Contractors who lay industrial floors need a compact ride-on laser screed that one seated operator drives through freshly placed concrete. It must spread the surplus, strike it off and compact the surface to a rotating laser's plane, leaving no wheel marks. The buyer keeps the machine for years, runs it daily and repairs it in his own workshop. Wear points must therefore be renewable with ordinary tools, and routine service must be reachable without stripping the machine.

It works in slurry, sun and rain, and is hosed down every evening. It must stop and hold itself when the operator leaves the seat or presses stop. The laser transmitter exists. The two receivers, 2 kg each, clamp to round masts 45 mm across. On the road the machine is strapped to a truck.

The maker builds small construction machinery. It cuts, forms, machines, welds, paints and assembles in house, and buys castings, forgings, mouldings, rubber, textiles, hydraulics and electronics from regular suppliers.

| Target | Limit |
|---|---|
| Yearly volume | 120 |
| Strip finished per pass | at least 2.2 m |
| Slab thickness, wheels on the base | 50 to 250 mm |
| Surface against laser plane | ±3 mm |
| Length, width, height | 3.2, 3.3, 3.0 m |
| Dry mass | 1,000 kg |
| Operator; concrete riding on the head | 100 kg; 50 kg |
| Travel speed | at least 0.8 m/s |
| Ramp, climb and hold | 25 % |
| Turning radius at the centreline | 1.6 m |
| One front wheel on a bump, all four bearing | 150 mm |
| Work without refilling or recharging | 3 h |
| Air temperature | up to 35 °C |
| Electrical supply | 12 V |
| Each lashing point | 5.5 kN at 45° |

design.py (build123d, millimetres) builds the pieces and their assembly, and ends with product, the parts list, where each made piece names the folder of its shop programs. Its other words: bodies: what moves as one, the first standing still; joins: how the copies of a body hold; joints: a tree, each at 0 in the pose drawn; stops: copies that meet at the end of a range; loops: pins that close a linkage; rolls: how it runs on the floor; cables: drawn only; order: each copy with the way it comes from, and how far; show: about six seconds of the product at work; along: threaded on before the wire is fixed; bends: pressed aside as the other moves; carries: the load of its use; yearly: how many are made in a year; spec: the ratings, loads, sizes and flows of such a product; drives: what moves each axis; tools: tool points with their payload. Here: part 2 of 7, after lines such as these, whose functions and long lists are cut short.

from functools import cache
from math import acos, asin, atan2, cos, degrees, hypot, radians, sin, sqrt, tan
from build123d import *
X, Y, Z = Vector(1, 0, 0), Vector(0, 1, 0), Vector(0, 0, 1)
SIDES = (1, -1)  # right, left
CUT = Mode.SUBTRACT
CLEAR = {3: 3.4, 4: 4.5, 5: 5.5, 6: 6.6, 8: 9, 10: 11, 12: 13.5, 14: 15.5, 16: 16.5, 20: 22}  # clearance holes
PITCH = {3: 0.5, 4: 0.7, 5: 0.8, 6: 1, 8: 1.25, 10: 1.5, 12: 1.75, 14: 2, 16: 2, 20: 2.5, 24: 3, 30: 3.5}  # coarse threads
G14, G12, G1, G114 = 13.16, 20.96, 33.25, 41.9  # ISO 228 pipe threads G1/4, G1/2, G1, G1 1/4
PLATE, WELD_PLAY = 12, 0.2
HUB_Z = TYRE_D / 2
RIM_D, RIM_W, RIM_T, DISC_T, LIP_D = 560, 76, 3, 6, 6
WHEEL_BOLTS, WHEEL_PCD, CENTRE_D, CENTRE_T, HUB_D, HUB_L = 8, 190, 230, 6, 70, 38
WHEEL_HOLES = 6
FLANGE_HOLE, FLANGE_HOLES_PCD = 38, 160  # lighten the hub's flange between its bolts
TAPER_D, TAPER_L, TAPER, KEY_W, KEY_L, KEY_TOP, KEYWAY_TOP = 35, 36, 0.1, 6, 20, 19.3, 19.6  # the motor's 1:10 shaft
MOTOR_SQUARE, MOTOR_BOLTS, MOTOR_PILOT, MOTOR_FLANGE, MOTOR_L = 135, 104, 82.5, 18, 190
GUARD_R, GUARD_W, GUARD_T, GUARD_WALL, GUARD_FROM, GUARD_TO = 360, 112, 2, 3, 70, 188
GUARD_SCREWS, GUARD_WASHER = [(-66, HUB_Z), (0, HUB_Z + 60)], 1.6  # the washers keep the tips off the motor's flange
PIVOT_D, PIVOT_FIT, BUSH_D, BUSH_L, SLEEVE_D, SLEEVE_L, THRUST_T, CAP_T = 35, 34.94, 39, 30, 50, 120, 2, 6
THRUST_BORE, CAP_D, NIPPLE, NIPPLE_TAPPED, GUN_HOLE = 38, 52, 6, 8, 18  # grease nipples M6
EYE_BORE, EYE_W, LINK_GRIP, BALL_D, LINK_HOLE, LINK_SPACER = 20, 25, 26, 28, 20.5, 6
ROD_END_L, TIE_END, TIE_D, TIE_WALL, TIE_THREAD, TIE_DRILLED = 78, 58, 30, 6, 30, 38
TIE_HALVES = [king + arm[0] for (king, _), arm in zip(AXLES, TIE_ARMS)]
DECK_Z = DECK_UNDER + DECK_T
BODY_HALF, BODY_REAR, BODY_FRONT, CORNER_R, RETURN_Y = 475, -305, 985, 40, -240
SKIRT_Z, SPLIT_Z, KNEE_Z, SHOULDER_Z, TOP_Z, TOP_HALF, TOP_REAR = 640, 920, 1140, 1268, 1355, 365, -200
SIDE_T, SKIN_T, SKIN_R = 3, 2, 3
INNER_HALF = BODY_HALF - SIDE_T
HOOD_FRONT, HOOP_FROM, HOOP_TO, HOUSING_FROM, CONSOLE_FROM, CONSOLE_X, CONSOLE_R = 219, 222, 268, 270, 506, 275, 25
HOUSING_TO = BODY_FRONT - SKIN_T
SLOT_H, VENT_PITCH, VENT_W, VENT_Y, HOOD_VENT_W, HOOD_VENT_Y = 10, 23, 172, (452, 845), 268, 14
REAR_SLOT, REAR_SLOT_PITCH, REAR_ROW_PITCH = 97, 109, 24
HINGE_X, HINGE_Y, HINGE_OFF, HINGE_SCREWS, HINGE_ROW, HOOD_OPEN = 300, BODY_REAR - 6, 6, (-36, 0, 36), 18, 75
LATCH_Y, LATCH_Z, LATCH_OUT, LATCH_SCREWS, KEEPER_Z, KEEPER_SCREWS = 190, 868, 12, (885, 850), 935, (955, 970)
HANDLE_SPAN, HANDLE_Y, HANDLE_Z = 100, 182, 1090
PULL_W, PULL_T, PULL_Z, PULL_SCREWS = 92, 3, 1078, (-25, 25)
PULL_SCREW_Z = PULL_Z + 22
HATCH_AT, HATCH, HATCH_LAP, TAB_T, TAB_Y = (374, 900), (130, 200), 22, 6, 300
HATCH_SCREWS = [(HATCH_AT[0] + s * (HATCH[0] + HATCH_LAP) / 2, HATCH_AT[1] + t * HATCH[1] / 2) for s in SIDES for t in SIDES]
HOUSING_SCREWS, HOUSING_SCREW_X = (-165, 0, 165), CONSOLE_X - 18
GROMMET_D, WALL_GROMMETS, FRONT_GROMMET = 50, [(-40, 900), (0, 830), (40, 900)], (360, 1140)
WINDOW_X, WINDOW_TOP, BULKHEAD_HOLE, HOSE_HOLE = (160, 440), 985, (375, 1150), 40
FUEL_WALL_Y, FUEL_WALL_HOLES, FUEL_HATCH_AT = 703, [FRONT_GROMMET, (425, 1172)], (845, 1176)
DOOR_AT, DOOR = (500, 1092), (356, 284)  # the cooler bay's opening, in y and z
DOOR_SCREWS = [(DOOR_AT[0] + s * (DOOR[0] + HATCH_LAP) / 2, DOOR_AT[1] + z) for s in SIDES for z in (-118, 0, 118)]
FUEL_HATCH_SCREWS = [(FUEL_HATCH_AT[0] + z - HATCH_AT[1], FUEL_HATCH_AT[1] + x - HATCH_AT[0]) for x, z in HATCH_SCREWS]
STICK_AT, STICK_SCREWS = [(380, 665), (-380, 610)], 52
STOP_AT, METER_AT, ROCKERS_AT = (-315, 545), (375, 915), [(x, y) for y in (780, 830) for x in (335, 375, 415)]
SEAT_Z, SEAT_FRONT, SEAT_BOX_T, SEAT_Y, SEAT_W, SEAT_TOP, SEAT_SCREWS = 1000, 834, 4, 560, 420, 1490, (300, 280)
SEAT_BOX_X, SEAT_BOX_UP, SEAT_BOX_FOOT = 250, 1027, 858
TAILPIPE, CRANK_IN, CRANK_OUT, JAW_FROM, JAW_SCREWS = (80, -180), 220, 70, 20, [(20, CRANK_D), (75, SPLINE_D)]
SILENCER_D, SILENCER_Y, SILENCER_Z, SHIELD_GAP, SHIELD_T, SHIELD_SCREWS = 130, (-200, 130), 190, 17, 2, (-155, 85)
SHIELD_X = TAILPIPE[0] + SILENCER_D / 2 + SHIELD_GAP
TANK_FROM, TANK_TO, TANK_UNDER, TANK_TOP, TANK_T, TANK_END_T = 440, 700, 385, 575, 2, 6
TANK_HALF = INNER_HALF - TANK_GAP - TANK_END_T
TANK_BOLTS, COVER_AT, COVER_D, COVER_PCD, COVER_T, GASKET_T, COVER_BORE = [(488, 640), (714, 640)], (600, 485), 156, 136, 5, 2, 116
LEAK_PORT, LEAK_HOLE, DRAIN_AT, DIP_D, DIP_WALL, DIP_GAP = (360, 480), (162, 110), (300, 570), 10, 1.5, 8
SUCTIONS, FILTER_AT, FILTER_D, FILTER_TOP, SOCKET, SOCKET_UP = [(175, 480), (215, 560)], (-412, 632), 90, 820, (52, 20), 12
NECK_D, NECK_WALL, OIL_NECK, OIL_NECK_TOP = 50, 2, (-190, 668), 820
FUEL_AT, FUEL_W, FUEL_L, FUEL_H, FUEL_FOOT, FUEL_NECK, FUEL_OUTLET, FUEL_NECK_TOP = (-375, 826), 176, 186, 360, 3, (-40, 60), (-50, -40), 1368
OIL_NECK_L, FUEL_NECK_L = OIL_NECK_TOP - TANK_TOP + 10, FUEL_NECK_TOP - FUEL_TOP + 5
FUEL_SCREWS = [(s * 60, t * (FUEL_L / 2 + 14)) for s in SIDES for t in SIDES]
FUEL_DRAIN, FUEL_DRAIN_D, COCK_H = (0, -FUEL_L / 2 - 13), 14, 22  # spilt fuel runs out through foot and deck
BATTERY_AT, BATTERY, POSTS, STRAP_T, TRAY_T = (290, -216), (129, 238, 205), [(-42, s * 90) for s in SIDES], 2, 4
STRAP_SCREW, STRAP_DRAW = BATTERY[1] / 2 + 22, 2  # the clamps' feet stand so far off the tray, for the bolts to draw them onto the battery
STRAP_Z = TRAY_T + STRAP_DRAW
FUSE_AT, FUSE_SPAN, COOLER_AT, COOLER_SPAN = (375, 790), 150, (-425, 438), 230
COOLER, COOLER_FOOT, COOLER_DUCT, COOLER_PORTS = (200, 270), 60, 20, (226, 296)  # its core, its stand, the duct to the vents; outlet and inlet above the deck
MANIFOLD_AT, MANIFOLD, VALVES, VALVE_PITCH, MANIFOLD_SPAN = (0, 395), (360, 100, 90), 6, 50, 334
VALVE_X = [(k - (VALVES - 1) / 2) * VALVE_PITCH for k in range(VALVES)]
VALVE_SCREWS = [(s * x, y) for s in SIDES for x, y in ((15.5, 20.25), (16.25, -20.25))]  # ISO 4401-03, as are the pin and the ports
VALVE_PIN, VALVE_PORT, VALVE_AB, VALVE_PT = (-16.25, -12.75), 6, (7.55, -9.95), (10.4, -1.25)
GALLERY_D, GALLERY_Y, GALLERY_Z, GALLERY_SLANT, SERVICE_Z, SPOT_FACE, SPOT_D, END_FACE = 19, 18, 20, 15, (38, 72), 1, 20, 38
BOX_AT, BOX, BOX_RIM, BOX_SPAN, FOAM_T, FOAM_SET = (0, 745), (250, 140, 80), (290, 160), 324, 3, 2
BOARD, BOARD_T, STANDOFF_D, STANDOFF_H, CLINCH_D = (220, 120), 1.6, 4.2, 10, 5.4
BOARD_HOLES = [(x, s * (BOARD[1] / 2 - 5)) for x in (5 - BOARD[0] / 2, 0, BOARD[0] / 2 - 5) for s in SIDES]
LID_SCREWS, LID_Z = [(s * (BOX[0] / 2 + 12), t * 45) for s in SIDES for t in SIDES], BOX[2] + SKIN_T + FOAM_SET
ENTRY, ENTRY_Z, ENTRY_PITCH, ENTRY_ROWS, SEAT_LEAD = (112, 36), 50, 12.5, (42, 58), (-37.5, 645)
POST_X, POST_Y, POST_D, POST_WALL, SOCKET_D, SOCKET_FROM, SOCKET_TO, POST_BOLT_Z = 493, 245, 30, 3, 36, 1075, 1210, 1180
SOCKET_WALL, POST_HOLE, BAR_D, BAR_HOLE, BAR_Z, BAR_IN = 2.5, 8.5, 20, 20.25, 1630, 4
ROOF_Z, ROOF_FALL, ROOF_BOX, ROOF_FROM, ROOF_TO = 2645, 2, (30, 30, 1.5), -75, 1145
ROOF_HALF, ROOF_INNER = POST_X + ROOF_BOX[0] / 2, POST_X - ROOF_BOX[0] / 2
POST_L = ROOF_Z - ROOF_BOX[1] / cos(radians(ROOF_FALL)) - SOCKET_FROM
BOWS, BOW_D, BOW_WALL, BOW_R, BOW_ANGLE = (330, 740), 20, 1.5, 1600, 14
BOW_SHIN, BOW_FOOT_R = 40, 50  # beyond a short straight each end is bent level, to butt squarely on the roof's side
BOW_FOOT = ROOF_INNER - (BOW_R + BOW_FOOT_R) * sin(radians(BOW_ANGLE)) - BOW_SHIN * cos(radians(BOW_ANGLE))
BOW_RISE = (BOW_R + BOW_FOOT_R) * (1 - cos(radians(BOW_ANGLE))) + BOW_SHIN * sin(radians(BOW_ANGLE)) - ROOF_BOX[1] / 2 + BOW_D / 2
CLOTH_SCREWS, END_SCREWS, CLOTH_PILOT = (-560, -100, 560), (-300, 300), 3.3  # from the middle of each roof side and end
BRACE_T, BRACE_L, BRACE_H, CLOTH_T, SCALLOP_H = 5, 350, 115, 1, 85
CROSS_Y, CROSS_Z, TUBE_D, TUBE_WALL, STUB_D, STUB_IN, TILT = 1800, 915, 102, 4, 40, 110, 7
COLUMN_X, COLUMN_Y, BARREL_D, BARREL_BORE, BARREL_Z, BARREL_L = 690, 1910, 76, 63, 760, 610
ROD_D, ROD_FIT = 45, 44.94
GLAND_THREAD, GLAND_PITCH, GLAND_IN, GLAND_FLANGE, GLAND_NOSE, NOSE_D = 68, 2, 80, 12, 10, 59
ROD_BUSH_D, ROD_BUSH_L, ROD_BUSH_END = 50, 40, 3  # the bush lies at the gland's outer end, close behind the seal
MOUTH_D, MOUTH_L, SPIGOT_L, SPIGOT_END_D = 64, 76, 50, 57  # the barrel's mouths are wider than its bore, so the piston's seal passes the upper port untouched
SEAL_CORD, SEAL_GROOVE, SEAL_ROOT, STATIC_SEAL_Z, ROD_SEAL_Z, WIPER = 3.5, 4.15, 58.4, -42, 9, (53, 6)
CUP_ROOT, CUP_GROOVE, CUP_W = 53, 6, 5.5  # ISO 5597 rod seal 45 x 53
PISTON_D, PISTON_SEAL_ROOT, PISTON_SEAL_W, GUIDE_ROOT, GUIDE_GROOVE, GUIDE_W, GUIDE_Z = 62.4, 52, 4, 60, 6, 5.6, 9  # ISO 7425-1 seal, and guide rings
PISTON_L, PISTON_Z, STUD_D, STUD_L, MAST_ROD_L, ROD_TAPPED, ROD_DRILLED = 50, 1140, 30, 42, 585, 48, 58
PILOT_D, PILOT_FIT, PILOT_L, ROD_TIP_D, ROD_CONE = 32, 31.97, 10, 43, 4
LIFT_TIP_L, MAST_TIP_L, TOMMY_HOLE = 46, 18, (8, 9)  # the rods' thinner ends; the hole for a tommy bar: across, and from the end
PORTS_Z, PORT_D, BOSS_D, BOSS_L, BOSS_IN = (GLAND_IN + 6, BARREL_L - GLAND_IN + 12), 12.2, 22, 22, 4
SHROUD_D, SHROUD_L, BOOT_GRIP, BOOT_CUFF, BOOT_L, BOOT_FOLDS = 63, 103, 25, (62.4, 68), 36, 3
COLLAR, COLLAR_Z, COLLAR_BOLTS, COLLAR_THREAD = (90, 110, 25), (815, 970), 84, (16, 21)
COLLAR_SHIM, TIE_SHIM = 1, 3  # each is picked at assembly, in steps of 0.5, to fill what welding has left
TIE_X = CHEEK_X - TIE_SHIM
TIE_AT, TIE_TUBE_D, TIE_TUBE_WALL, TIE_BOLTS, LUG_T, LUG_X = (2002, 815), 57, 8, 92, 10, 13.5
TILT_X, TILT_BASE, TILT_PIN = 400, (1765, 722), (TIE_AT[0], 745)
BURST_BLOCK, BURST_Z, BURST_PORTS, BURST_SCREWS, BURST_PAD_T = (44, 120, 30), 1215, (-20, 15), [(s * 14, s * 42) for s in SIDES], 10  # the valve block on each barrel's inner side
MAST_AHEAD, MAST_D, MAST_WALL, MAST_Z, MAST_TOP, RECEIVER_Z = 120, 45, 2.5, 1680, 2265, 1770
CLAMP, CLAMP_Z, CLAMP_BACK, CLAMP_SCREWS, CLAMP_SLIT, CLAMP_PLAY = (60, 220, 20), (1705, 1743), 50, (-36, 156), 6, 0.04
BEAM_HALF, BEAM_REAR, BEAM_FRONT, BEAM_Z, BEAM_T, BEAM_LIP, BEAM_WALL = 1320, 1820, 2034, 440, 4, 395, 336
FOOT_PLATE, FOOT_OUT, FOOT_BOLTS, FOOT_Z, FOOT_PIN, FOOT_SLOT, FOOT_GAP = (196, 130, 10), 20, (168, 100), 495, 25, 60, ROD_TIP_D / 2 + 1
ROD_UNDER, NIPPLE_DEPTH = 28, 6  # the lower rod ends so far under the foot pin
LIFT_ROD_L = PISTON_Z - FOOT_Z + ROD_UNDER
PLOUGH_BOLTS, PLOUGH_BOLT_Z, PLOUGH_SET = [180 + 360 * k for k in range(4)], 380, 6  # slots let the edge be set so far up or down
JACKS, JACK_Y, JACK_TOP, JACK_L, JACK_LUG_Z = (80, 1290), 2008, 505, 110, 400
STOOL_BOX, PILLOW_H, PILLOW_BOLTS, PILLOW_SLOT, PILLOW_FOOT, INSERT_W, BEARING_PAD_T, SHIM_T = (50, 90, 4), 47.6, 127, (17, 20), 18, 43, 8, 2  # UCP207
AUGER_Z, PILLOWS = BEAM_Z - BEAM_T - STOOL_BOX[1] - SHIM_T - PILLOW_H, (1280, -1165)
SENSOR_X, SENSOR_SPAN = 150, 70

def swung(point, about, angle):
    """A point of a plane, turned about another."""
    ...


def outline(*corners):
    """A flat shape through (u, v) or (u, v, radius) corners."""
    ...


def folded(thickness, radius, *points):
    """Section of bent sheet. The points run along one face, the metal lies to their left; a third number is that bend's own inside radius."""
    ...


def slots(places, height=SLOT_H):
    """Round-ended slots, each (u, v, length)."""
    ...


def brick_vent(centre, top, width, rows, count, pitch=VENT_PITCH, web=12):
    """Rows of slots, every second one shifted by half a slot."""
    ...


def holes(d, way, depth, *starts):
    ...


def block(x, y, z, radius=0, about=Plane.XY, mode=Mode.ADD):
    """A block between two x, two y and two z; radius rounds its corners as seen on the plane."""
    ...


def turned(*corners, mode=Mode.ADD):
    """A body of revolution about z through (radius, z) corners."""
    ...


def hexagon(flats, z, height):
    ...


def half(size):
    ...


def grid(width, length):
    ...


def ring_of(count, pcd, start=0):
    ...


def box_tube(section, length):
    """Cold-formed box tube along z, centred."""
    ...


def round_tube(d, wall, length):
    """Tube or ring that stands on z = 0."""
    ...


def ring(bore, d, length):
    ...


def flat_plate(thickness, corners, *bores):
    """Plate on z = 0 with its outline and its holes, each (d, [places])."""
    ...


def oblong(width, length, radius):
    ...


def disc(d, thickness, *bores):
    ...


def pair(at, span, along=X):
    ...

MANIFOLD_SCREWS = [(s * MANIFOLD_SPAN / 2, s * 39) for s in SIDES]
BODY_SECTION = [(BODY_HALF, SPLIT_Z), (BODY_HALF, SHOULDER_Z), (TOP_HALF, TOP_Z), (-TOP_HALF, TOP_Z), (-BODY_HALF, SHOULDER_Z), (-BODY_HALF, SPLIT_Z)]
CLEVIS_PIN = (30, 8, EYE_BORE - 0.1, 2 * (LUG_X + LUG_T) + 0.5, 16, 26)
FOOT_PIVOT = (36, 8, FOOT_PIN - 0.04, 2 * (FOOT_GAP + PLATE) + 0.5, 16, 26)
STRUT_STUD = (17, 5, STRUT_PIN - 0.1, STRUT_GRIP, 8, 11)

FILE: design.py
def pin_profile(flats, head, d, grip, thread, length):
    relief, root, end = min(1.6 * PITCH[thread], 3.15), thread / 2 - 0.75 * PITCH[thread], grip + length
    return [(0, 0), (d / 2, 0), (d / 2, grip - 0.5), (d / 2 - 0.5, grip), (root, grip), (root, grip + relief), (thread / 2, grip + relief), (thread / 2, end - PITCH[thread] * 0.75), (root, end), (0, end)]


def shoulder_pin(*sizes):
    """The head's bearing face lies on z = 0."""
    with BuildPart() as part:
        hexagon(sizes[0], -sizes[1], sizes[1])
        turned(*pin_profile(*sizes))
    return part.part


def make_clevis_pin():
    return shoulder_pin(*CLEVIS_PIN)


def make_foot_pin():
    return shoulder_pin(*FOOT_PIVOT)


def make_strut_stud():
    return shoulder_pin(*STRUT_STUD)


TIE_LENGTHS = [2 * (x - TIE_END) for x in TIE_HALVES]


def tie_rod(length):
    with BuildPart() as part:
        add(round_tube(TIE_D, TIE_WALL, length))
        for way, z in ((Z, 0), (-Z, length)):
            holes(20, way, TIE_THREAD, (0, 0, z))
            holes(18.5, way, TIE_DRILLED, (0, 0, z))
    return part.part


def make_rear_tie_rod():
    return tie_rod(TIE_LENGTHS[0])


def make_front_tie_rod():
    return tie_rod(TIE_LENGTHS[1])


# ---------------------------------------------------------------- wheels; z points outward

HUB_PROFILE = [(TAPER_D / 2, 0), (HUB_D / 2, 0), (HUB_D / 2, HUB_L - 1), (HUB_D / 2 - 1, HUB_L), ((TAPER_D - TAPER * HUB_L) / 2, HUB_L)]


def make_hub():
    with BuildPart() as part:
        turned(*HUB_PROFILE)
        block((0, KEYWAY_TOP), half(KEY_W), (0, HUB_L), mode=CUT)
    return part.part


WHEEL_BOLT_AT = ring_of(WHEEL_BOLTS, WHEEL_PCD, 22.5)


def make_hub_flange():
    return disc(CENTRE_D - 6, PLATE, (HUB_D + WELD_PLAY, [(0, 0)]), (FLANGE_HOLE, ring_of(WHEEL_BOLTS, FLANGE_HOLES_PCD)), (12, WHEEL_BOLT_AT))


def make_wheel_centre():
    return disc(CENTRE_D, CENTRE_T, (HUB_D + 50, [(0, 0)]), (CLEAR[12], WHEEL_BOLT_AT))


def drop(inner, outer, small, large):
    """A hole like a drop, between two radii of the wheel."""
    a, b = inner + small, outer - large
    lean = asin((large - small) / (b - a))
    touch = [(x - r * sin(lean), r * cos(lean)) for x, r in ((a, small), (b, large))]
    under = [(x, -y) for x, y in touch]
    with BuildSketch() as shape:
        with BuildLine():
            Line(*touch)
            ThreePointArc(touch[1], (outer, 0), under[1])
            Line(*under)
            ThreePointArc(under[0], (inner, 0), touch[0])
        make_face()
    return shape.sketch


def make_wheel_disc():
    long_hole, short_hole = drop(128, 238, 17, 33), drop(192, 258, 11, 19)
    with BuildPart() as part:
        with BuildSketch():
            Circle(RIM_D / 2 - RIM_T - WELD_PLAY / 2)
            Circle(HUB_D / 2 + 0.2, mode=CUT)
            with PolarLocations(0, WHEEL_HOLES, 30):
                add(long_hole, mode=CUT)
            with PolarLocations(0, WHEEL_HOLES):
                add(short_hole, mode=CUT)
        extrude(amount=DISC_T)
        holes(CLEAR[12], Z, DISC_T, *WHEEL_BOLT_AT)
    return part.part


def make_rim():
    return round_tube(RIM_D, RIM_T, RIM_W)


LIP_R = (RIM_D + LIP_D) / 2


def make_rim_lip():
    """A hoop of rod on each edge of the rim; the tyre sits between the two."""
    with BuildPart() as part:
        Torus(LIP_R, LIP_D / 2)
    return part.part


def guard_arc(radius):
    return [swung((radius, 0), (0, 0), a) for a in (GUARD_FROM, (GUARD_FROM + GUARD_TO) / 2, GUARD_TO)]


def make_mudguard():
    with BuildPart() as part:
        with BuildSketch():
            with BuildLine():
                inner, outer = guard_arc(GUARD_R), guard_arc(GUARD_R + GUARD_T)
                ThreePointArc(*inner)
                Line(inner[2], outer[2])
                ThreePointArc(*outer[::-1])
                Line(outer[0], inner[0])
            make_face()
        extrude(amount=GUARD_W / 2, both=True)
    return part.part


def make_mudguard_wall():
    arc = guard_arc(GUARD_R + GUARD_T)
    with BuildPart() as part:
        with BuildSketch():
            with BuildLine():
                ThreePointArc(*arc)
                Polyline(arc[2], (-50, -30), (-46, 0))
                RadiusArc((-46, 0), (0, 46), 46)
                Polyline((0, 46), (40, 52), arc[0])
            make_face()
        extrude(amount=GUARD_WALL / 2, both=True)
        holes(CLEAR[8], Z, GUARD_WALL, *[(y, z - HUB_Z, -GUARD_WALL / 2) for y, z in GUARD_SCREWS])
        holes(CLEAR[12], Z, GUARD_WALL, (-MOTOR_BOLTS / 2, MOTOR_BOLTS / 2, -GUARD_WALL / 2))  # clears a motor screw's tip
    return part.part


# ---------------------------------------------------------------- hood and middle housing

SLOPE = Plane((0, BODY_REAR, KNEE_Z), x_dir=X, z_dir=(0, KNEE_Z - TOP_Z, TOP_REAR - BODY_REAR))


def chamfer_plane(side):
    """The slanted face over the shoulder: u runs along y, v along the slant from its middle."""
    return Plane((side * (BODY_HALF + TOP_HALF) / 2, 0, (SHOULDER_Z + TOP_Z) / 2), x_dir=Y, z_dir=(side * (TOP_Z - SHOULDER_Z), 0, BODY_HALF - TOP_HALF))


@cache
def hood_skin():
    """The hood's outside as one solid; its panels are taken from the faces."""
    section = [(*c, 0 if c[1] == SPLIT_Z else SKIN_R + SKIN_T) for c in BODY_SECTION]
    plan = outline((-BODY_HALF, BODY_REAR, CORNER_R), (BODY_HALF, BODY_REAR, CORNER_R), (BODY_HALF, HOOD_FRONT), (-BODY_HALF, HOOD_FRONT))
    with BuildPart() as part:
        extrude(Plane.XZ.offset(-HOOD_FRONT) * outline(*section), HOOD_FRONT - BODY_REAR)
        extrude(Plane.XY.offset(SPLIT_Z) * plan, TOP_Z - SPLIT_Z, mode=Mode.INTERSECT)
        split(bisect_by=SLOPE, keep=Keep.BOTTOM)
    return part.part


def hood_faces(wanted):
    return [f for f in hood_skin().faces() if wanted(f.center(), f.normal_at())]


def make_hood_shell():
    with BuildPart() as part:
        for face in hood_faces(lambda at, normal: abs(normal.Y) < 0.01 and normal.Z > -0.5):
            thicken(face, -SKIN_T)
        for s in SIDES:
            extrude(Plane.YZ.offset(s * BODY_HALF) * brick_vent(HOOD_VENT_Y, 1103, HOOD_VENT_W, 9, 3, 21), 2 * SKIN_T, both=True, mode=CUT)
            extrude(chamfer_plane(s) * slots([(-140 + k * 88, v, 74) for k in range(4) for v in (-42, -14, 14, 42)], 12), 2 * SKIN_T, both=True, mode=CUT)
            holes(CLEAR[5], -s * X, SKIN_T, *[(s * BODY_HALF, LATCH_Y, z) for z in KEEPER_SCREWS], *[(s * BODY_HALF, HANDLE_Y, HANDLE_Z + z) for z in half(HANDLE_SPAN)])
    return part.part


def make_hood_back():
    vent = [(k * REAR_SLOT_PITCH, 1112 - row * REAR_ROW_PITCH, REAR_SLOT) for k in range(-2, 3) for row in range(4) if k or row > 1]
    with BuildPart() as part:
        for face in hood_faces(lambda at, normal: normal.Y < -0.5 and abs(normal.Z) < 0.01):
            thicken(face, -SKIN_T)
        extrude(Plane.XZ.offset(-BODY_REAR) * slots(vent, 11), -SKIN_T, mode=CUT)
        holes(CLEAR[5], Y, SKIN_T, *[(s * HINGE_X + x, BODY_REAR, SPLIT_Z + HINGE_ROW) for s in SIDES for x in HINGE_SCREWS], *[(x, BODY_REAR, PULL_SCREW_Z) for x in PULL_SCREWS])
    return part.part


def make_hood_slope():
    """Drawn on the slope's plane; the outer slots shorten toward the top."""
    outer = (REAR_SLOT, REAR_SLOT, REAR_SLOT, REAR_SLOT, 68, 34)
    start = 2 * REAR_SLOT_PITCH - REAR_SLOT / 2
    vent = [(k * REAR_SLOT_PITCH, 28 + row * REAR_ROW_PITCH, REAR_SLOT) for k in (-1, 0, 1) for row in range(7) if k or row]
    vent += [(s * (start + length / 2), 28 + row * REAR_ROW_PITCH, length) for s in SIDES for row, length in enumerate(outer)]
    with BuildPart() as part:
        extrude(SLOPE.to_local_coords(hood_faces(lambda at, normal: normal.dot(SLOPE.z_dir) > 0.99)[0]), SKIN_T, dir=Z)
        extrude(slots(vent, 11), SKIN_T, mode=CUT)
    return part.part


def make_hood_pull():
    with BuildPart() as part:
        extrude(Plane.YZ * folded(PULL_T, PULL_T, (0, 0), (0, 52), (-18, 88)), PULL_W / 2, both=True)
        holes(CLEAR[5], -Y, PULL_T, *[(x, 0, PULL_SCREW_Z - PULL_Z) for x in PULL_SCREWS])
    return part.part


def housing(side):
    """Side, shoulder and console top in one sheet; a slit parts the two folds."""
    inner, slit = CONSOLE_X + SKIN_T, SKIN_T
    with BuildPart() as part:
        extrude(Plane.XZ.offset(slit - CONSOLE_FROM) * folded(SKIN_T, SKIN_R, *BODY_SECTION[:3], (inner, TOP_Z)), CONSOLE_FROM - slit - HOUSING_FROM)
        extrude(Plane.XZ.offset(-HOUSING_TO) * folded(SKIN_T, CONSOLE_R, BODY_SECTION[0], (BODY_HALF, TOP_Z), (inner, TOP_Z)), HOUSING_TO - CONSOLE_FROM)
        block((BODY_HALF - SKIN_T, BODY_HALF), (CONSOLE_FROM - slit, CONSOLE_FROM), (SPLIT_Z, KNEE_Z))
        for y in VENT_Y:
            extrude(Plane.YZ.offset(BODY_HALF) * brick_vent(y, 1082, VENT_W, 5, 2), -SKIN_T, mode=CUT)
        extrude(chamfer_plane(1) * slots([(y, v, 74) for y in (340, 428) for v in (-36, 0, 36)], 12), 2 * SKIN_T, both=True, mode=CUT)
        if side < 0:
            mirror(about=Plane.YZ, mode=Mode.REPLACE)
        stick = STICK_AT[side < 0]
        holes(44, -Z, SKIN_T, (*stick, TOP_Z))
        holes(CLEAR[5], -Z, SKIN_T, *[(stick[0] + x, stick[1] + y, TOP_Z) for x, y in grid(STICK_SCREWS, STICK_SCREWS)])
        if side > 0:
            holes(52, -Z, SKIN_T, (*METER_AT, TOP_Z))
            for x, y in ROCKERS_AT:
                block((x - 9.6, x + 9.6), (y - 6.45, y + 6.45), (TOP_Z - SKIN_T, TOP_Z), mode=CUT)
        else:
            holes(22.3, -Z, SKIN_T, (*STOP_AT, TOP_Z))
            holes(NECK_D + 6, -Z, SKIN_T, (FUEL_AT[0] + FUEL_NECK[0], FUEL_AT[1] + FUEL_NECK[1], TOP_Z))
            for middle, size in ((DOOR_AT, DOOR), (FUEL_HATCH_AT, HATCH[::-1])):
                extrude(Plane.YZ.offset(-BODY_HALF) * outline(*opening(middle, size, 0, 15)), SKIN_T, mode=CUT)
            holes(CLEAR[5], X, SKIN_T, *[(-BODY_HALF, *p) for p in DOOR_SCREWS + FUEL_HATCH_SCREWS])
    return part.part


def make_right_housing():
    return housing(1)


def make_left_housing():
    return housing(-1)


def make_console_wall():
    """Stands on the deck, its foot toward -x."""
    foot, height = 35, TOP_Z - DECK_Z
    with BuildPart() as part:
        extrude(Plane.XZ * folded(SKIN_T, SKIN_R, (SKIN_T - foot, 0), (SKIN_T, 0), (SKIN_T, height)), (HOUSING_TO - HOUSING_FROM) / 2, both=True)
        for s in SIDES:
            block((-foot, SKIN_T), sorted((s * 195, s * 400)), (0, SKIN_R + SKIN_T + 2), mode=CUT)
        holes(CLEAR[8], Z, SKIN_T, *[(HOUSING_SCREW_X - CONSOLE_X, y, 0) for y in HOUSING_SCREWS])
        holes(GROMMET_D, X, SKIN_T, *[(0, y, z - DECK_Z) for y, z in WALL_GROMMETS])
    return part.part


def make_console_back():
    return flat_plate(SKIN_T, [(CONSOLE_X + SKIN_T, SHOULDER_Z - 20), (BODY_HALF - SKIN_T, SHOULDER_Z - 20), (BODY_HALF - SKIN_T, TOP_Z - SKIN_T, CONSOLE_R), (CONSOLE_X + SKIN_T, TOP_Z - SKIN_T)])


def make_console_front():
    edge = [(CONSOLE_X, DECK_Z), (INNER_HALF - 1, DECK_Z), (INNER_HALF - 1, SPLIT_Z), (BODY_HALF, SPLIT_Z), (BODY_HALF, TOP_Z, CONSOLE_R + SKIN_T), (CONSOLE_X, TOP_Z)]
    with BuildPart() as part:
        add(flat_plate(SKIN_T, edge, (GROMMET_D, [FRONT_GROMMET]), (CLEAR[5], HATCH_SCREWS)))
        extrude(outline(*opening(HATCH_AT, HATCH, 0, 15)), SKIN_T, mode=CUT)
    return part.part


def opening(middle, size, lap, radius):
    return [(middle[0] + u, middle[1] + v, r) for u, v, r in oblong(size[0] + 2 * lap, size[1] + 2 * lap, radius)]


def make_console_hatch():
    """On the right it opens onto the fuses and relays, on the left onto the fuel tank's foot; a third, in the left side, onto the fuel cock."""
    return flat_plate(SKIN_T, opening(HATCH_AT, HATCH, HATCH_LAP, 8), (CLEAR[5], HATCH_SCREWS))


def make_cooler_cover():
    """Drawn in the machine's y and z. The fan draws air in at the upper slots, and blows it out through the cooler and the lower ones."""
    with BuildPart() as part:
        add(flat_plate(SKIN_T, opening(DOOR_AT, DOOR, HATCH_LAP, 8), (CLEAR[5], DOOR_SCREWS)))
        extrude(brick_vent(COOLER_AT[1], 1080, COOLER[0] - 12, 8, 2, 17), SKIN_T, mode=CUT)
        extrude(brick_vent(DOOR_AT[0], 1222, DOOR[0] - 24, 5, 3, 17), SKIN_T, mode=CUT)
    return part.part


def make_fuel_wall():
    """Keeps the cooler's air, the fan and the switches apart from the fuel; drawn like the right console's front."""
    inner, outer, top = CONSOLE_X + SKIN_T, BODY_HALF - SKIN_T, TOP_Z - SKIN_T
    edge = [(inner, DECK_Z), (INNER_HALF - 1, DECK_Z), (INNER_HALF - 1, SPLIT_Z), (outer, SPLIT_Z), (outer, top, CONSOLE_R), (inner, top)]
    return flat_plate(SKIN_T, edge, (GROMMET_D, FUEL_WALL_HOLES))


def make_seat_box():
    t, front = SEAT_BOX_T, SEAT_FRONT - SEAT_BOX_T
    with BuildPart() as part:
        extrude(Plane.YZ * folded(t, t, (HOOP_TO, SEAT_Z + 42), (HOOP_TO, SEAT_Z - t), (front, SEAT_Z - t), (front, DECK_Z), (SEAT_FRONT + 40, DECK_Z)), CONSOLE_X - 2, both=True)
        holes(CLEAR[8], -Z, t, *[(x, SEAT_Y + y, SEAT_Z) for x, y in grid(*SEAT_SCREWS)])
        holes(HOSE_HOLE, -Z, t, (*SEAT_LEAD, SEAT_Z))
        holes(CLEAR[8], Z, t, *[(s * SEAT_BOX_X, SEAT_BOX_FOOT, DECK_Z) for s in SIDES])
        holes(CLEAR[6], Y, t, *[(s * SEAT_BOX_X, HOOP_TO, SEAT_BOX_UP) for s in SIDES])
        block((-240, -100), (front, SEAT_FRONT), (840, 950), 30, Plane.XZ, CUT)  # reaches the oil filler
    return part.part


# ---------------------------------------------------------------- tanks, manifold and controller


def make_oil_tank():
    top = TANK_TOP - TANK_T
    with BuildPart() as part:
        extrude(Plane.YZ * folded(TANK_T, TANK_T, (TANK_FROM, top), (TANK_FROM, TANK_UNDER), (TANK_TO, TANK_UNDER), (TANK_TO, top)), TANK_HALF, both=True)
        holes(PORT_D, Z, TANK_T, (*DRAIN_AT, TANK_UNDER))
    return part.part


def make_oil_tank_lid():
    return flat_plate(TANK_T, [(-TANK_HALF, TANK_FROM), (TANK_HALF, TANK_FROM), (TANK_HALF, TANK_TO), (-TANK_HALF, TANK_TO)], (NECK_D + WELD_PLAY, [OIL_NECK]), (SOCKET[0] + WELD_PLAY, [*SUCTIONS, FILTER_AT, LEAK_PORT]))


COVER_SCREWS = ring_of(6, COVER_PCD, 30)


def make_oil_tank_end():
    edge = [(TANK_FROM - 8, TANK_UNDER - 8, 10), (TANK_TO + 8, TANK_UNDER - 8, 10), (740, 665, 15), (TANK_FROM - 8, 665, 15)]
    return flat_plate(TANK_END_T, edge, (COVER_BORE, [COVER_AT]), (CLEAR[10], TANK_BOLTS), (6, [(COVER_AT[0] + u, COVER_AT[1] + v) for u, v in COVER_SCREWS]))


def make_tank_cover():
    return disc(COVER_D, COVER_T, (CLEAR[6], COVER_SCREWS), (CLEAR[5], [(u, 0) for u in half(HANDLE_SPAN)]), (G12, [(0, 34)]))


def make_cover_gasket():
    return disc(COVER_D, GASKET_T, (COVER_BORE, [(0, 0)]), (CLEAR[6], COVER_SCREWS))


def make_oil_neck():
    return round_tube(NECK_D, NECK_WALL, OIL_NECK_L)


def make_fuel_neck():
    return round_tube(NECK_D, NECK_WALL, FUEL_NECK_L)


def make_fuel_tank_half():
    with BuildPart() as part:
        extrude(folded(SKIN_T, SKIN_R, (0, -FUEL_L / 2), (FUEL_W / 2, -FUEL_L / 2), (FUEL_W / 2, FUEL_L / 2), (0, FUEL_L / 2)), FUEL_H)
    return part.part


def make_fuel_tank_foot():
    return flat_plate(FUEL_FOOT, oblong(FUEL_W + 8, FUEL_L + 54, 8), (CLEAR[8], FUEL_SCREWS), (FUEL_DRAIN_D, [FUEL_DRAIN]))


def make_fuel_tank_top():
    return flat_plate(SKIN_T, oblong(FUEL_W, FUEL_L, SKIN_R + SKIN_T), (NECK_D + WELD_PLAY, [FUEL_NECK]), (PORT_D, [FUEL_OUTLET]))


DIP_L = FUEL_H + SKIN_T - BOSS_IN - DIP_GAP


def make_dip_tube():
    """Draws the fuel from the tank's floor."""
    return round_tube(DIP_D, DIP_WALL, DIP_L)


def make_battery_tray():
    with BuildPart() as part:
        block(half(BATTERY[0] + 24), half(2 * STRAP_SCREW + 28), (0, TRAY_T), 10)
        block(half(BATTERY[0] + 0.4), half(BATTERY[1] + 0.4), (0, TRAY_T), 5, mode=CUT)
        holes(CLEAR[8], Z, TRAY_T, *pair((0, 0), 2 * STRAP_SCREW, Y))
    return part.part


def make_battery_clamp():
    inner, top, end = BATTERY[1] / 2 + 1, BATTERY[2] - STRAP_Z, STRAP_SCREW + 14
    with BuildPart() as part:
        extrude(Plane.YZ * folded(STRAP_T, 2, (inner - 35, top), (inner, top), (inner, 0), (end, 0)), 20, both=True)
        holes(CLEAR[8], Z, STRAP_T, (0, STRAP_SCREW))
    return part.part


SHIELD_SPOTS = [(SHIELD_X, y, SILENCER_Z) for y in SHIELD_SCREWS]


def make_heat_shield():
    """Wraps the silencer, with air behind it, and hangs down beside the tailpipe: it shades the hood's back and pull, the battery and the hoses. Drawn about the engine's output face."""
    rear, front, left = SILENCER_Y[0] - SHIELD_GAP, SILENCER_Y[1] + SHIELD_GAP, TAILPIPE[0] - SILENCER_D / 2 - 10
    top, under, foot = SILENCER_Z + SILENCER_D / 2 + 13, SILENCER_Z - SILENCER_D / 2 - 22, -107
    with BuildPart() as part:
        extrude(Plane.XY.offset(foot) * folded(SHIELD_T, 2 * SHIELD_T, (left + 25, front), (SHIELD_X, front), (SHIELD_X, rear), (left, rear)), top - foot)
        block((left, SHIELD_X + 10), (TAILPIPE[1] + 35, front + 30), (foot - 30, under), 15, Plane.YZ, CUT)
        holes(CLEAR[6], X, SHIELD_T, *SHIELD_SPOTS)
    return part.part


def manifold_holes():
    """Each drilling: starts, way, drill, depth, thread and its depth. Two galleries run through; under each valve P and T slant down to them, and A and B turn out to the front face, one over the other."""
    length, width, height = MANIFOLD
    rows = [([(x, y, height) for x, y in MANIFOLD_SCREWS], -Z, CLEAR[8], height, 0, 0)]
    for s, level, y in zip(SIDES, SERVICE_Z[::-1], VALVE_AB):
        ends, mouths = [(s * length / 2, t * GALLERY_Y, GALLERY_Z) for t in SIDES], [(x, width / 2, level) for x in VALVE_X]
        rows += [
            (ends, -s * X, GALLERY_D, length / 2 + 4, G12, 16),
            (mouths, -Y, 11.8, 18, G14, 14.5),
            (mouths, -Y, VALVE_PORT, width / 2 - y + 4, 0, 0),
            ([(x, y, height) for x in VALVE_X], -Z, VALVE_PORT, height - level, 0, 0),
            ([(x + s * VALVE_PT[0], VALVE_PT[1], height) for x in VALVE_X], Vector(0, s * sin(radians(GALLERY_SLANT)), -cos(radians(GALLERY_SLANT))), VALVE_PORT, height - GALLERY_Z - 2, 0, 0),
        ]
    rows.append(([(x + VALVE_PIN[0], VALVE_PIN[1], height) for x in VALVE_X], -Z, 4, 5, 0, 0))
    rows.append(([(x + u, v, height) for x in VALVE_X for u, v in VALVE_SCREWS], -Z, 4.2, 14, 5, 10))
    return rows


def make_manifold():
    """Each port's seal bears on a milled face."""
    length, width, height = MANIFOLD
    with BuildPart() as part:
        block(half(length), half(width), (0, height))
        holes(SPOT_D, -Y, SPOT_FACE, *[(x, width / 2, z) for x in VALVE_X for z in SERVICE_Z])
        for s in SIDES:
            block(sorted((s * (length / 2 - SPOT_FACE), s * length)), half(width), (0, END_FACE), mode=CUT)
        for starts, way, d, depth, thread, tapped in manifold_holes():
            holes(d, way, depth + 1, *[Vector(start) - way for start in starts])
            if thread:
                holes(thread, way, tapped, *starts)
    return part.part


def make_control_box():
    """Floor, back and front; with its ends and its rim it is welded tight."""
    y, height = BOX[1] / 2, BOX[2]
    with BuildPart() as part:
        extrude(Plane.YZ * folded(SKIN_T, SKIN_T, (-y, height), (-y, 0), (y, 0), (y, height)), BOX[0] / 2 - SKIN_T, both=True)
        holes(STANDOFF_D, Z, SKIN_T, *BOARD_HOLES)
        block(half(ENTRY[0]), (-y, SKIN_T - y), [ENTRY_Z + z for z in half(ENTRY[1])], 2, Plane.XZ, CUT)
    return part.part


def make_control_box_end():
    """The right one, with the foot that is bolted to the deck."""
    x = BOX[0] / 2 - SKIN_T
    with BuildPart() as part:
        extrude(Plane.XZ * folded(SKIN_T, SKIN_T, (x, BOX[2]), (x, 0), (BOX_SPAN / 2 + 14, 0)), BOX[1] / 2, both=True)
        for s in SIDES:
            block((x + 14, BOX_SPAN), sorted((s * 30, s * BOX[1])), (0, SKIN_T), 8, mode=CUT)
        holes(CLEAR[8], Z, SKIN_T, (BOX_SPAN / 2, 0))
    return part.part


def box_frame(thickness, hole):
    with BuildPart() as part:
        add(flat_plate(thickness, oblong(*BOX_RIM, 6), (hole, LID_SCREWS)))
        block(half(BOX[0] - 2 * SKIN_T), half(BOX[1] - 2 * SKIN_T), (0, thickness), 2, mode=CUT)
    return part.part


def make_control_box_rim():
    return box_frame(SKIN_T, CLINCH_D)


def make_lid_gasket():
    return box_frame(FOAM_T, CLEAR[4])


def make_control_lid():
    """Its folded edges keep it flat on the gasket, and shed water."""
    y = BOX_RIM[1] / 2 + 1
    with BuildPart() as part:
        extrude(Plane.YZ * folded(SKIN_T, SKIN_T, (-y, -10), (-y, 0), (y, 0), (y, -10)), BOX_RIM[0] / 2, both=True)
        holes(CLEAR[4], Z, SKIN_T, *LID_SCREWS)
    return part.part


def make_controller_board():
    return flat_plate(BOARD_T, oblong(*BOARD, 0), (3.2, BOARD_HOLES))


# ---------------------------------------------------------------- canopy


def make_post_socket():
    with BuildPart() as part:
        add(round_tube(SOCKET_D, SOCKET_WALL, SOCKET_TO - SOCKET_FROM))
        holes(POST_HOLE, Y, SOCKET_D, (0, -SOCKET_D / 2, POST_BOLT_Z - SOCKET_FROM))
    return part.part


def post(side):
    with BuildPart() as part:
        add(round_tube(POST_D, POST_WALL, POST_L + 5))
        split(bisect_by=Plane((0, 0, POST_L), z_dir=(0, sin(radians(ROOF_FALL)), cos(radians(ROOF_FALL)))), keep=Keep.BOTTOM)
        holes(POST_HOLE, Y, POST_D, (0, -POST_D / 2, POST_BOLT_Z - SOCKET_FROM))
        holes(BAR_HOLE, -side * X, POST_D / 2, (0, 0, BAR_Z - SOCKET_FROM))
    return part.part


def make_right_post():
    return post(1)


def make_left_post():
    return post(-1)


BAR_L = 2 * (POST_X - POST_D / 2 + 2 * BAR_IN)


def make_canopy_bar():
    return round_tube(BAR_D, BOW_WALL, BAR_L)


def roof_tube(length, screws):
    with BuildPart() as part:
        add(box_tube(ROOF_BOX, length))
        holes(CLOTH_PILOT, X, ROOF_BOX[0], *[(-ROOF_BOX[0] / 2, 0, z) for z in screws])
    return part.part


def make_roof_side():
    return roof_tube(ROOF_TO - ROOF_FROM, CLOTH_SCREWS)


def make_roof_end():
    return roof_tube(2 * ROOF_INNER, END_SCREWS)

def make_roof_bow():
    """An arc in the xz plane, its ends on z = 0."""
    foot = BOW_FOOT - ROOF_INNER
    ankle, knee = [swung((foot + run, 0), (foot, BOW_FOOT_R), BOW_ANGLE) for run in (0, BOW_SHIN)]
    with BuildPart() as part:
        with BuildLine(Plane.XZ) as path:
            for s in SIDES:
                Line((s * ROOF_INNER, 0), (-s * foot, 0))
                TangentArc((-s * foot, 0), (-s * ankle[0], ankle[1]), tangent=(-s, 0))
                Line((-s * ankle[0], ankle[1]), (-s * knee[0], knee[1]))
            RadiusArc(knee, (-knee[0], knee[1]), BOW_R)
        with BuildSketch(Plane.YZ.offset(ROOF_INNER)):
            Circle(BOW_D / 2)
            Circle(BOW_D / 2 - BOW_WALL, mode=CUT)
        sweep()
    return part.part


def make_roof_brace():
    """Its corner lies where the post's front meets the roof's underside."""
    fall = -BRACE_L * tan(radians(ROOF_FALL))
    with BuildPart() as part:
        extrude(outline((0, 0), (0, -BRACE_H), (BRACE_L, fall - 14), (BRACE_L, fall)), BRACE_T / 2, both=True)
        extrude(outline((22, -22, 6), (22, 28 - BRACE_H, 6), (230, -30, 5)), BRACE_T, both=True, mode=CUT)
    return part.part


def cloth_section(y, rise, under=None):
    """The cloth across the roof at y; with under, the pad beneath it."""
    low, high = (-under, 0) if under else (0, CLOTH_T)
    line = lambda z, lift: Edge.make_three_point_arc((-ROOF_HALF, y, z), (0, y, z + lift), (ROOF_HALF, y, z)) if lift else Edge.make_line((-ROOF_HALF, y, z), (ROOF_HALF, y, z))
    return Face(Wire([line(low, 0 if under else rise), line(high, rise), *[Edge.make_line((s * ROOF_HALF, y, low), (s * ROOF_HALF, y, high)) for s in SIDES]]))


CLOTH_ROWS = [(ROOF_FROM, 0.5), (BOWS[0] - BOW_D, BOW_RISE + 0.1), (BOWS[1] + BOW_D, BOW_RISE + 0.1), (ROOF_TO, 0.5)]


def make_roof_cloth():
    with BuildPart() as part:
        loft([cloth_section(*row) for row in CLOTH_ROWS], ruled=True)
    return part.part


def valance(length, depth, count, screws):
    """Hangs from v = 0, with a scallop at each end."""
    step = length / count
    wave = [(-length / 2, -depth + SCALLOP_H / 2)]
    for k in range(count):
        middle = -length / 2 + (k + 0.5) * step
        wave += [(middle - 0.17 * step, -depth, 0.22 * step), (middle + 0.17 * step, -depth, 0.22 * step)]
        if k < count - 1:
            wave += [(middle + 0.35 * step, SCALLOP_H - depth, 0.18 * step), (middle + 0.65 * step, SCALLOP_H - depth, 0.18 * step)]
    with BuildPart() as part:
        extrude(outline(*wave, (length / 2, -depth + SCALLOP_H / 2), (length / 2, CLOTH_T), (-length / 2, CLOTH_T)), CLOTH_T)
        for u in screws:
            holes(CLEAR[4], Z, CLOTH_T, (u, -ROOF_BOX[1] / 2))
    return part.part


def make_side_valance():
    return valance(ROOF_TO - ROOF_FROM, 205, 9, CLOTH_SCREWS)


def make_front_valance():
    return valance(2 * ROOF_HALF, 195, 6, END_SCREWS)


def make_rear_valance():
    return valance(2 * ROOF_HALF, 150, 6, END_SCREWS)


# ---------------------------------------------------------------- lift columns

THREAD_L, RELIEF_W = 20, 4.15
STUD_RELIEF = 6
STUD_THREAD = STUD_L - PILOT_L - STUD_RELIEF
BARREL_END = [(GLAND_THREAD / 2, 0), (GLAND_THREAD / 2, THREAD_L), (GLAND_THREAD / 2 + 0.25, THREAD_L), (GLAND_THREAD / 2 + 0.25, THREAD_L + RELIEF_W), (MOUTH_D / 2 + 1, THREAD_L + RELIEF_W), (MOUTH_D / 2, THREAD_L + RELIEF_W + 3), (MOUTH_D / 2, MOUTH_L), (BARREL_BORE / 2, GLAND_IN)]


def make_barrel():
    """Tube, threaded for a gland at each end, 22 clear of the nearest weld; bore and mouths are honed after welding. The ports look toward +y."""
    with BuildPart() as part:
        turned((BARREL_D / 2, 0), (BARREL_D / 2, BARREL_L), *[(r, BARREL_L - z) for r, z in BARREL_END], *BARREL_END[::-1])
        holes(PORT_D, -Y, BARREL_D / 4, *[(0, BARREL_D / 2, z) for z in PORTS_Z])
    return part.part


BOSS_SPIGOT, BOSS_BORE, BOSS_THREAD = [((PORT_D - WELD_PLAY) / 2 - 0.5, -BOSS_IN), ((PORT_D - WELD_PLAY) / 2, 0.5 - BOSS_IN), ((PORT_D - WELD_PLAY) / 2, 0), (BOSS_D / 2, 0)], 7, (12, 15)


def make_port_boss():
    """A G1/4 port, whose shoulder lies on z = 0."""
    floor = BOSS_L - BOSS_THREAD[1]
    with BuildPart() as part:
        turned(*BOSS_SPIGOT, (BOSS_D / 2, BOSS_L), (5.9, BOSS_L), (5.9, floor), (BOSS_BORE / 2, floor - (5.9 - BOSS_BORE / 2) * tan(radians(31))), (BOSS_BORE / 2, -BOSS_IN))
        holes(G14, -Z, BOSS_THREAD[0], (0, 0, BOSS_L))
    return part.part


GLAND_TOP = GLAND_FLANGE + GLAND_NOSE
GLAND_OUTSIDE = [(SPIGOT_END_D / 2, -GLAND_IN), (SPIGOT_END_D / 2, -SPIGOT_L), (MOUTH_D / 2 - 1.05, -SPIGOT_L), (MOUTH_D / 2 - 0.05, 2 - SPIGOT_L), (MOUTH_D / 2 - 0.05, -THREAD_L), (GLAND_THREAD / 2 - 1.5, -THREAD_L), (GLAND_THREAD / 2, 1.5 - THREAD_L), (GLAND_THREAD / 2, 0), (BARREL_D / 2, 0), (BARREL_D / 2, GLAND_FLANGE), (NOSE_D / 2 - 0.1, GLAND_FLANGE), (NOSE_D / 2 - 0.1, GLAND_TOP - 1), (NOSE_D / 2 - 1.1, GLAND_TOP)]
BUSH_FROM = ROD_BUSH_END - ROD_BUSH_L
GLAND_INSIDE = [(WIPER[0] / 2, GLAND_TOP), (WIPER[0] / 2, GLAND_TOP - WIPER[1]), (ROD_D / 2 + 0.25, GLAND_TOP - WIPER[1]), (ROD_D / 2 + 0.25, ROD_BUSH_END), (ROD_BUSH_D / 2, ROD_BUSH_END), (ROD_BUSH_D / 2, BUSH_FROM), (ROD_BUSH_D / 2 + 0.3, BUSH_FROM - 1), (ROD_BUSH_D / 2 + 0.3, 0.5 - GLAND_IN), (ROD_BUSH_D / 2 + 0.8, -GLAND_IN)]
GLAND_RELIEF, SPANNER_HOLE, SPANNER_HOLES = GLAND_THREAD - 3, (5, 7), pair((0, 0), 68.5)


def groove(inner, outer, z, width):
    turned((inner / 2, z - width / 2), (outer / 2, z - width / 2), (outer / 2, z + width / 2), (inner / 2, z + width / 2), mode=CUT)


def make_gland():
    """Its flange bears on the barrel's end at z = 0."""
    with BuildPart() as part:
        turned(*GLAND_OUTSIDE, *GLAND_INSIDE)
        groove(GLAND_RELIEF, BARREL_D, -RELIEF_W / 2, RELIEF_W)
        groove(SEAL_ROOT, BARREL_D, STATIC_SEAL_Z, SEAL_GROOVE)
        groove(ROD_D, CUP_ROOT, ROD_SEAL_Z, CUP_GROOVE)
        holes(SPANNER_HOLE[0], -Z, SPANNER_HOLE[1], *[(*p, GLAND_FLANGE) for p in SPANNER_HOLES])
    return part.part


def stud_profile(z):
    """An M30 stud with its relief, standing on z on the pilot that centres the rod."""
    neck, tip, crest, root = z + PILOT_L, z + STUD_L, STUD_D / 2, STUD_D / 2 - 0.75 * PITCH[STUD_D]
    return [(PILOT_FIT / 2, z), (PILOT_FIT / 2, neck - 0.5), (PILOT_FIT / 2 - 0.5, neck), (root, neck), (root, neck + STUD_RELIEF), (crest, neck + STUD_RELIEF), (crest, tip - crest + root), (root, tip), (0, tip)]


PISTON_HALF = [(PISTON_D / 2, PISTON_L / 2 - 10), (PISTON_D / 2 - 2, PISTON_L / 2 - 8), (PISTON_D / 2 - 2, PISTON_L / 2), *stud_profile(PISTON_L / 2)]


def make_piston():
    """It bears on the barrel only through its two guide rings."""
    with BuildPart() as part:
        turned(*PISTON_HALF, *[(r, -z) for r, z in PISTON_HALF[::-1]])
        groove(PISTON_SEAL_ROOT, BARREL_D, 0, SEAL_GROOVE)
        for s in SIDES:
            groove(GUIDE_ROOT, BARREL_D, s * GUIDE_Z, GUIDE_GROOVE)
    return part.part


ROD_CORE = STUD_D - PITCH[STUD_D]
ROD_SOCKET = [(PILOT_D / 2 + 0.5, 0), (PILOT_D / 2, 0.5), (PILOT_D / 2, PILOT_L + 1), (STUD_D / 2, PILOT_L + 1), (STUD_D / 2, ROD_TAPPED), (ROD_CORE / 2, ROD_TAPPED), (ROD_CORE / 2, ROD_DRILLED), (0, ROD_DRILLED)]


def rod_tip(length, tip):
    """A rod's far end is thinner than the seals, and a cone leads them on."""
    return [(ROD_TIP_D / 2 - 1, length), (ROD_TIP_D / 2, length - 1), (ROD_TIP_D / 2, length - tip), (ROD_FIT / 2, length - tip - ROD_CONE)]


def piston_rod(length, tip, hole, back):
    """z = 0 bears on the piston; a bar through the cross hole tightens it."""
    with BuildPart() as part:
        turned(*ROD_SOCKET, (0, length), *rod_tip(length, tip), (ROD_FIT / 2, 0))
        holes(hole, Y, ROD_D, (0, -ROD_D / 2, length - back))
    return part.part


def make_lift_rod():
    """One piece from the piston to the foot pin, which is greased from the side."""
    with BuildPart() as part:
        add(piston_rod(LIFT_ROD_L, LIFT_TIP_L, FOOT_PIN, ROD_UNDER))
        holes(NIPPLE, -X, NIPPLE_DEPTH, (ROD_TIP_D / 2, 0, LIFT_ROD_L - ROD_UNDER))
        holes(NIPPLE - PITCH[NIPPLE], X, ROD_TIP_D / 2, (0, 0, LIFT_ROD_L - ROD_UNDER))
    return part.part


def make_mast_rod():
    return piston_rod(MAST_ROD_L, MAST_TIP_L, *TOMMY_HOLE)


def make_rod_shroud():
    return ring(NOSE_D, SHROUD_D, SHROUD_L)


def make_burst_pad():
    return flat_plate(BURST_PAD_T, oblong(BURST_BLOCK[0] - 2, BURST_BLOCK[1] - 12, 4), (6, BURST_SCREWS))


def make_column_collar():
    width, length, height = COLLAR
    with BuildPart() as part:
        block(half(width), half(length), half(height))
        holes(BARREL_D + WELD_PLAY, Z, height, (0, 0, -height / 2))
        for s in SIDES:
            holes(10, -s * X, COLLAR_THREAD[0], *[(s * width / 2, y, 0) for y in half(COLLAR_BOLTS)])
            holes(8.5, -s * X, COLLAR_THREAD[1], *[(s * width / 2, y, 0) for y in half(COLLAR_BOLTS)])
    return part.part


def make_collar_shim():
    return flat_plate(COLLAR_SHIM, oblong(*COLLAR[1:], 2), (CLEAR[10], pair((0, 0), COLLAR_BOLTS)))


CHEEK_BOLTS = [(COLUMN_Y + y, z) for z in COLLAR_Z for y in half(COLLAR_BOLTS)]
TIE_BOLT_AT = [(TIE_AT[0], TIE_AT[1] + z) for z in half(TIE_BOLTS)]


def make_column_cheek():
    edge = [(1755, 868, 30), (1848, 795, 30), (1980, 750, 15), (2024, 750, 15), (2024, 890, 30), (1975, 992, 15), (1845, 992, 20), (1755, 962, 30)]
    return flat_plate(PLATE, edge, (SLEEVE_D + WELD_PLAY, [(CROSS_Y, CROSS_Z)]), (CLEAR[10], CHEEK_BOLTS), (12, TIE_BOLT_AT))


def make_tie_tube():
    return round_tube(TIE_TUBE_D, TIE_TUBE_WALL, 2 * TIE_X - PLATE)


def tie_oval(thickness, *bores):
    end = TIE_BOLTS / 2 + 17
    return flat_plate(thickness, [(-17, -end, 16), (17, -end, 16), (39, 0, 36), (17, end, 16), (-17, end, 16), (-39, 0, 36)], *bores, (CLEAR[12], [(0, z) for z in half(TIE_BOLTS)]))


def make_tie_flange():
    return tie_oval(PLATE, (TIE_TUBE_D + WELD_PLAY, [(0, 0)]))


def make_tie_shim():
    return tie_oval(TIE_SHIM)


def make_tie_lug():
    drop_z = TILT_PIN[1] - TIE_AT[1]
    return flat_plate(LUG_T, [(-21, drop_z - 22, 21), (21, drop_z - 22, 21), (48, 42, 38), (-48, 42, 38)], (TIE_TUBE_D + WELD_PLAY, [(0, 0)]), (EYE_BORE + 0.2, [(0, drop_z)]))


def make_mast():
    return round_tube(MAST_D, MAST_WALL, MAST_TOP - MAST_Z)


def make_mast_clamp():
    width, length, height = CLAMP
    with BuildPart() as part:
        block(half(width), (-CLAMP_BACK, length - CLAMP_BACK), half(height))
        holes(ROD_D, Z, height, (0, 0, -height / 2))
        holes(MAST_D + CLAMP_PLAY, Z, height, (0, MAST_AHEAD, -height / 2))
        block(half(CLAMP_SLIT), (-CLAMP_BACK, 0), half(height), mode=CUT)
        block(half(CLAMP_SLIT), (MAST_AHEAD, length - CLAMP_BACK), half(height), mode=CUT)
        holes(CLEAR[8], -X, width / 2, *[(width / 2, y, 0) for y in CLAMP_SCREWS])
        holes(8, X, width / 2, *[(-width / 2, y, 0) for y in CLAMP_SCREWS])
    return part.part


# ---------------------------------------------------------------- head


def head_beam(side):
    # In two halves, as the beam is longer than a sheet
    with BuildPart() as part:
        extrude(Plane.YZ * folded(BEAM_T, BEAM_T, (BEAM_FRONT, BEAM_WALL), (BEAM_FRONT, BEAM_Z), (BEAM_REAR, BEAM_Z), (BEAM_REAR, BEAM_LIP)), side * BEAM_HALF)
        with BuildSketch(Plane.XZ.offset(-BEAM_FRONT)):
            with Locations([(side * x, PLOUGH_BOLT_Z) for x in PLOUGH_BOLTS]):
                SlotOverall(CLEAR[10] + 2 * PLOUGH_SET, CLEAR[10], rotation=90)
        extrude(amount=BEAM_T, mode=CUT)
        holes(CLEAR[10], -Z, BEAM_T, *[(side * (COLUMN_X + FOOT_OUT) + x, COLUMN_Y + y, BEAM_Z) for x, y in grid(*FOOT_BOLTS)])
        holes(CLEAR[12], -Z, BEAM_T, *[(side * x, JACK_Y, BEAM_Z) for x in JACKS])
        holes(CLEAR[14], -Z, BEAM_T, *[(PILLOWS[side < 0], COLUMN_Y + y, BEAM_Z) for y in half(PILLOW_BOLTS)])
        if side > 0:
            holes(CLEAR[6], -Z, BEAM_T, *[(SENSOR_X + x, COLUMN_Y, BEAM_Z) for x in half(SENSOR_SPAN)])
    return part.part


def make_right_head_beam():
    return head_beam(1)


def make_left_head_beam():
    return head_beam(-1)
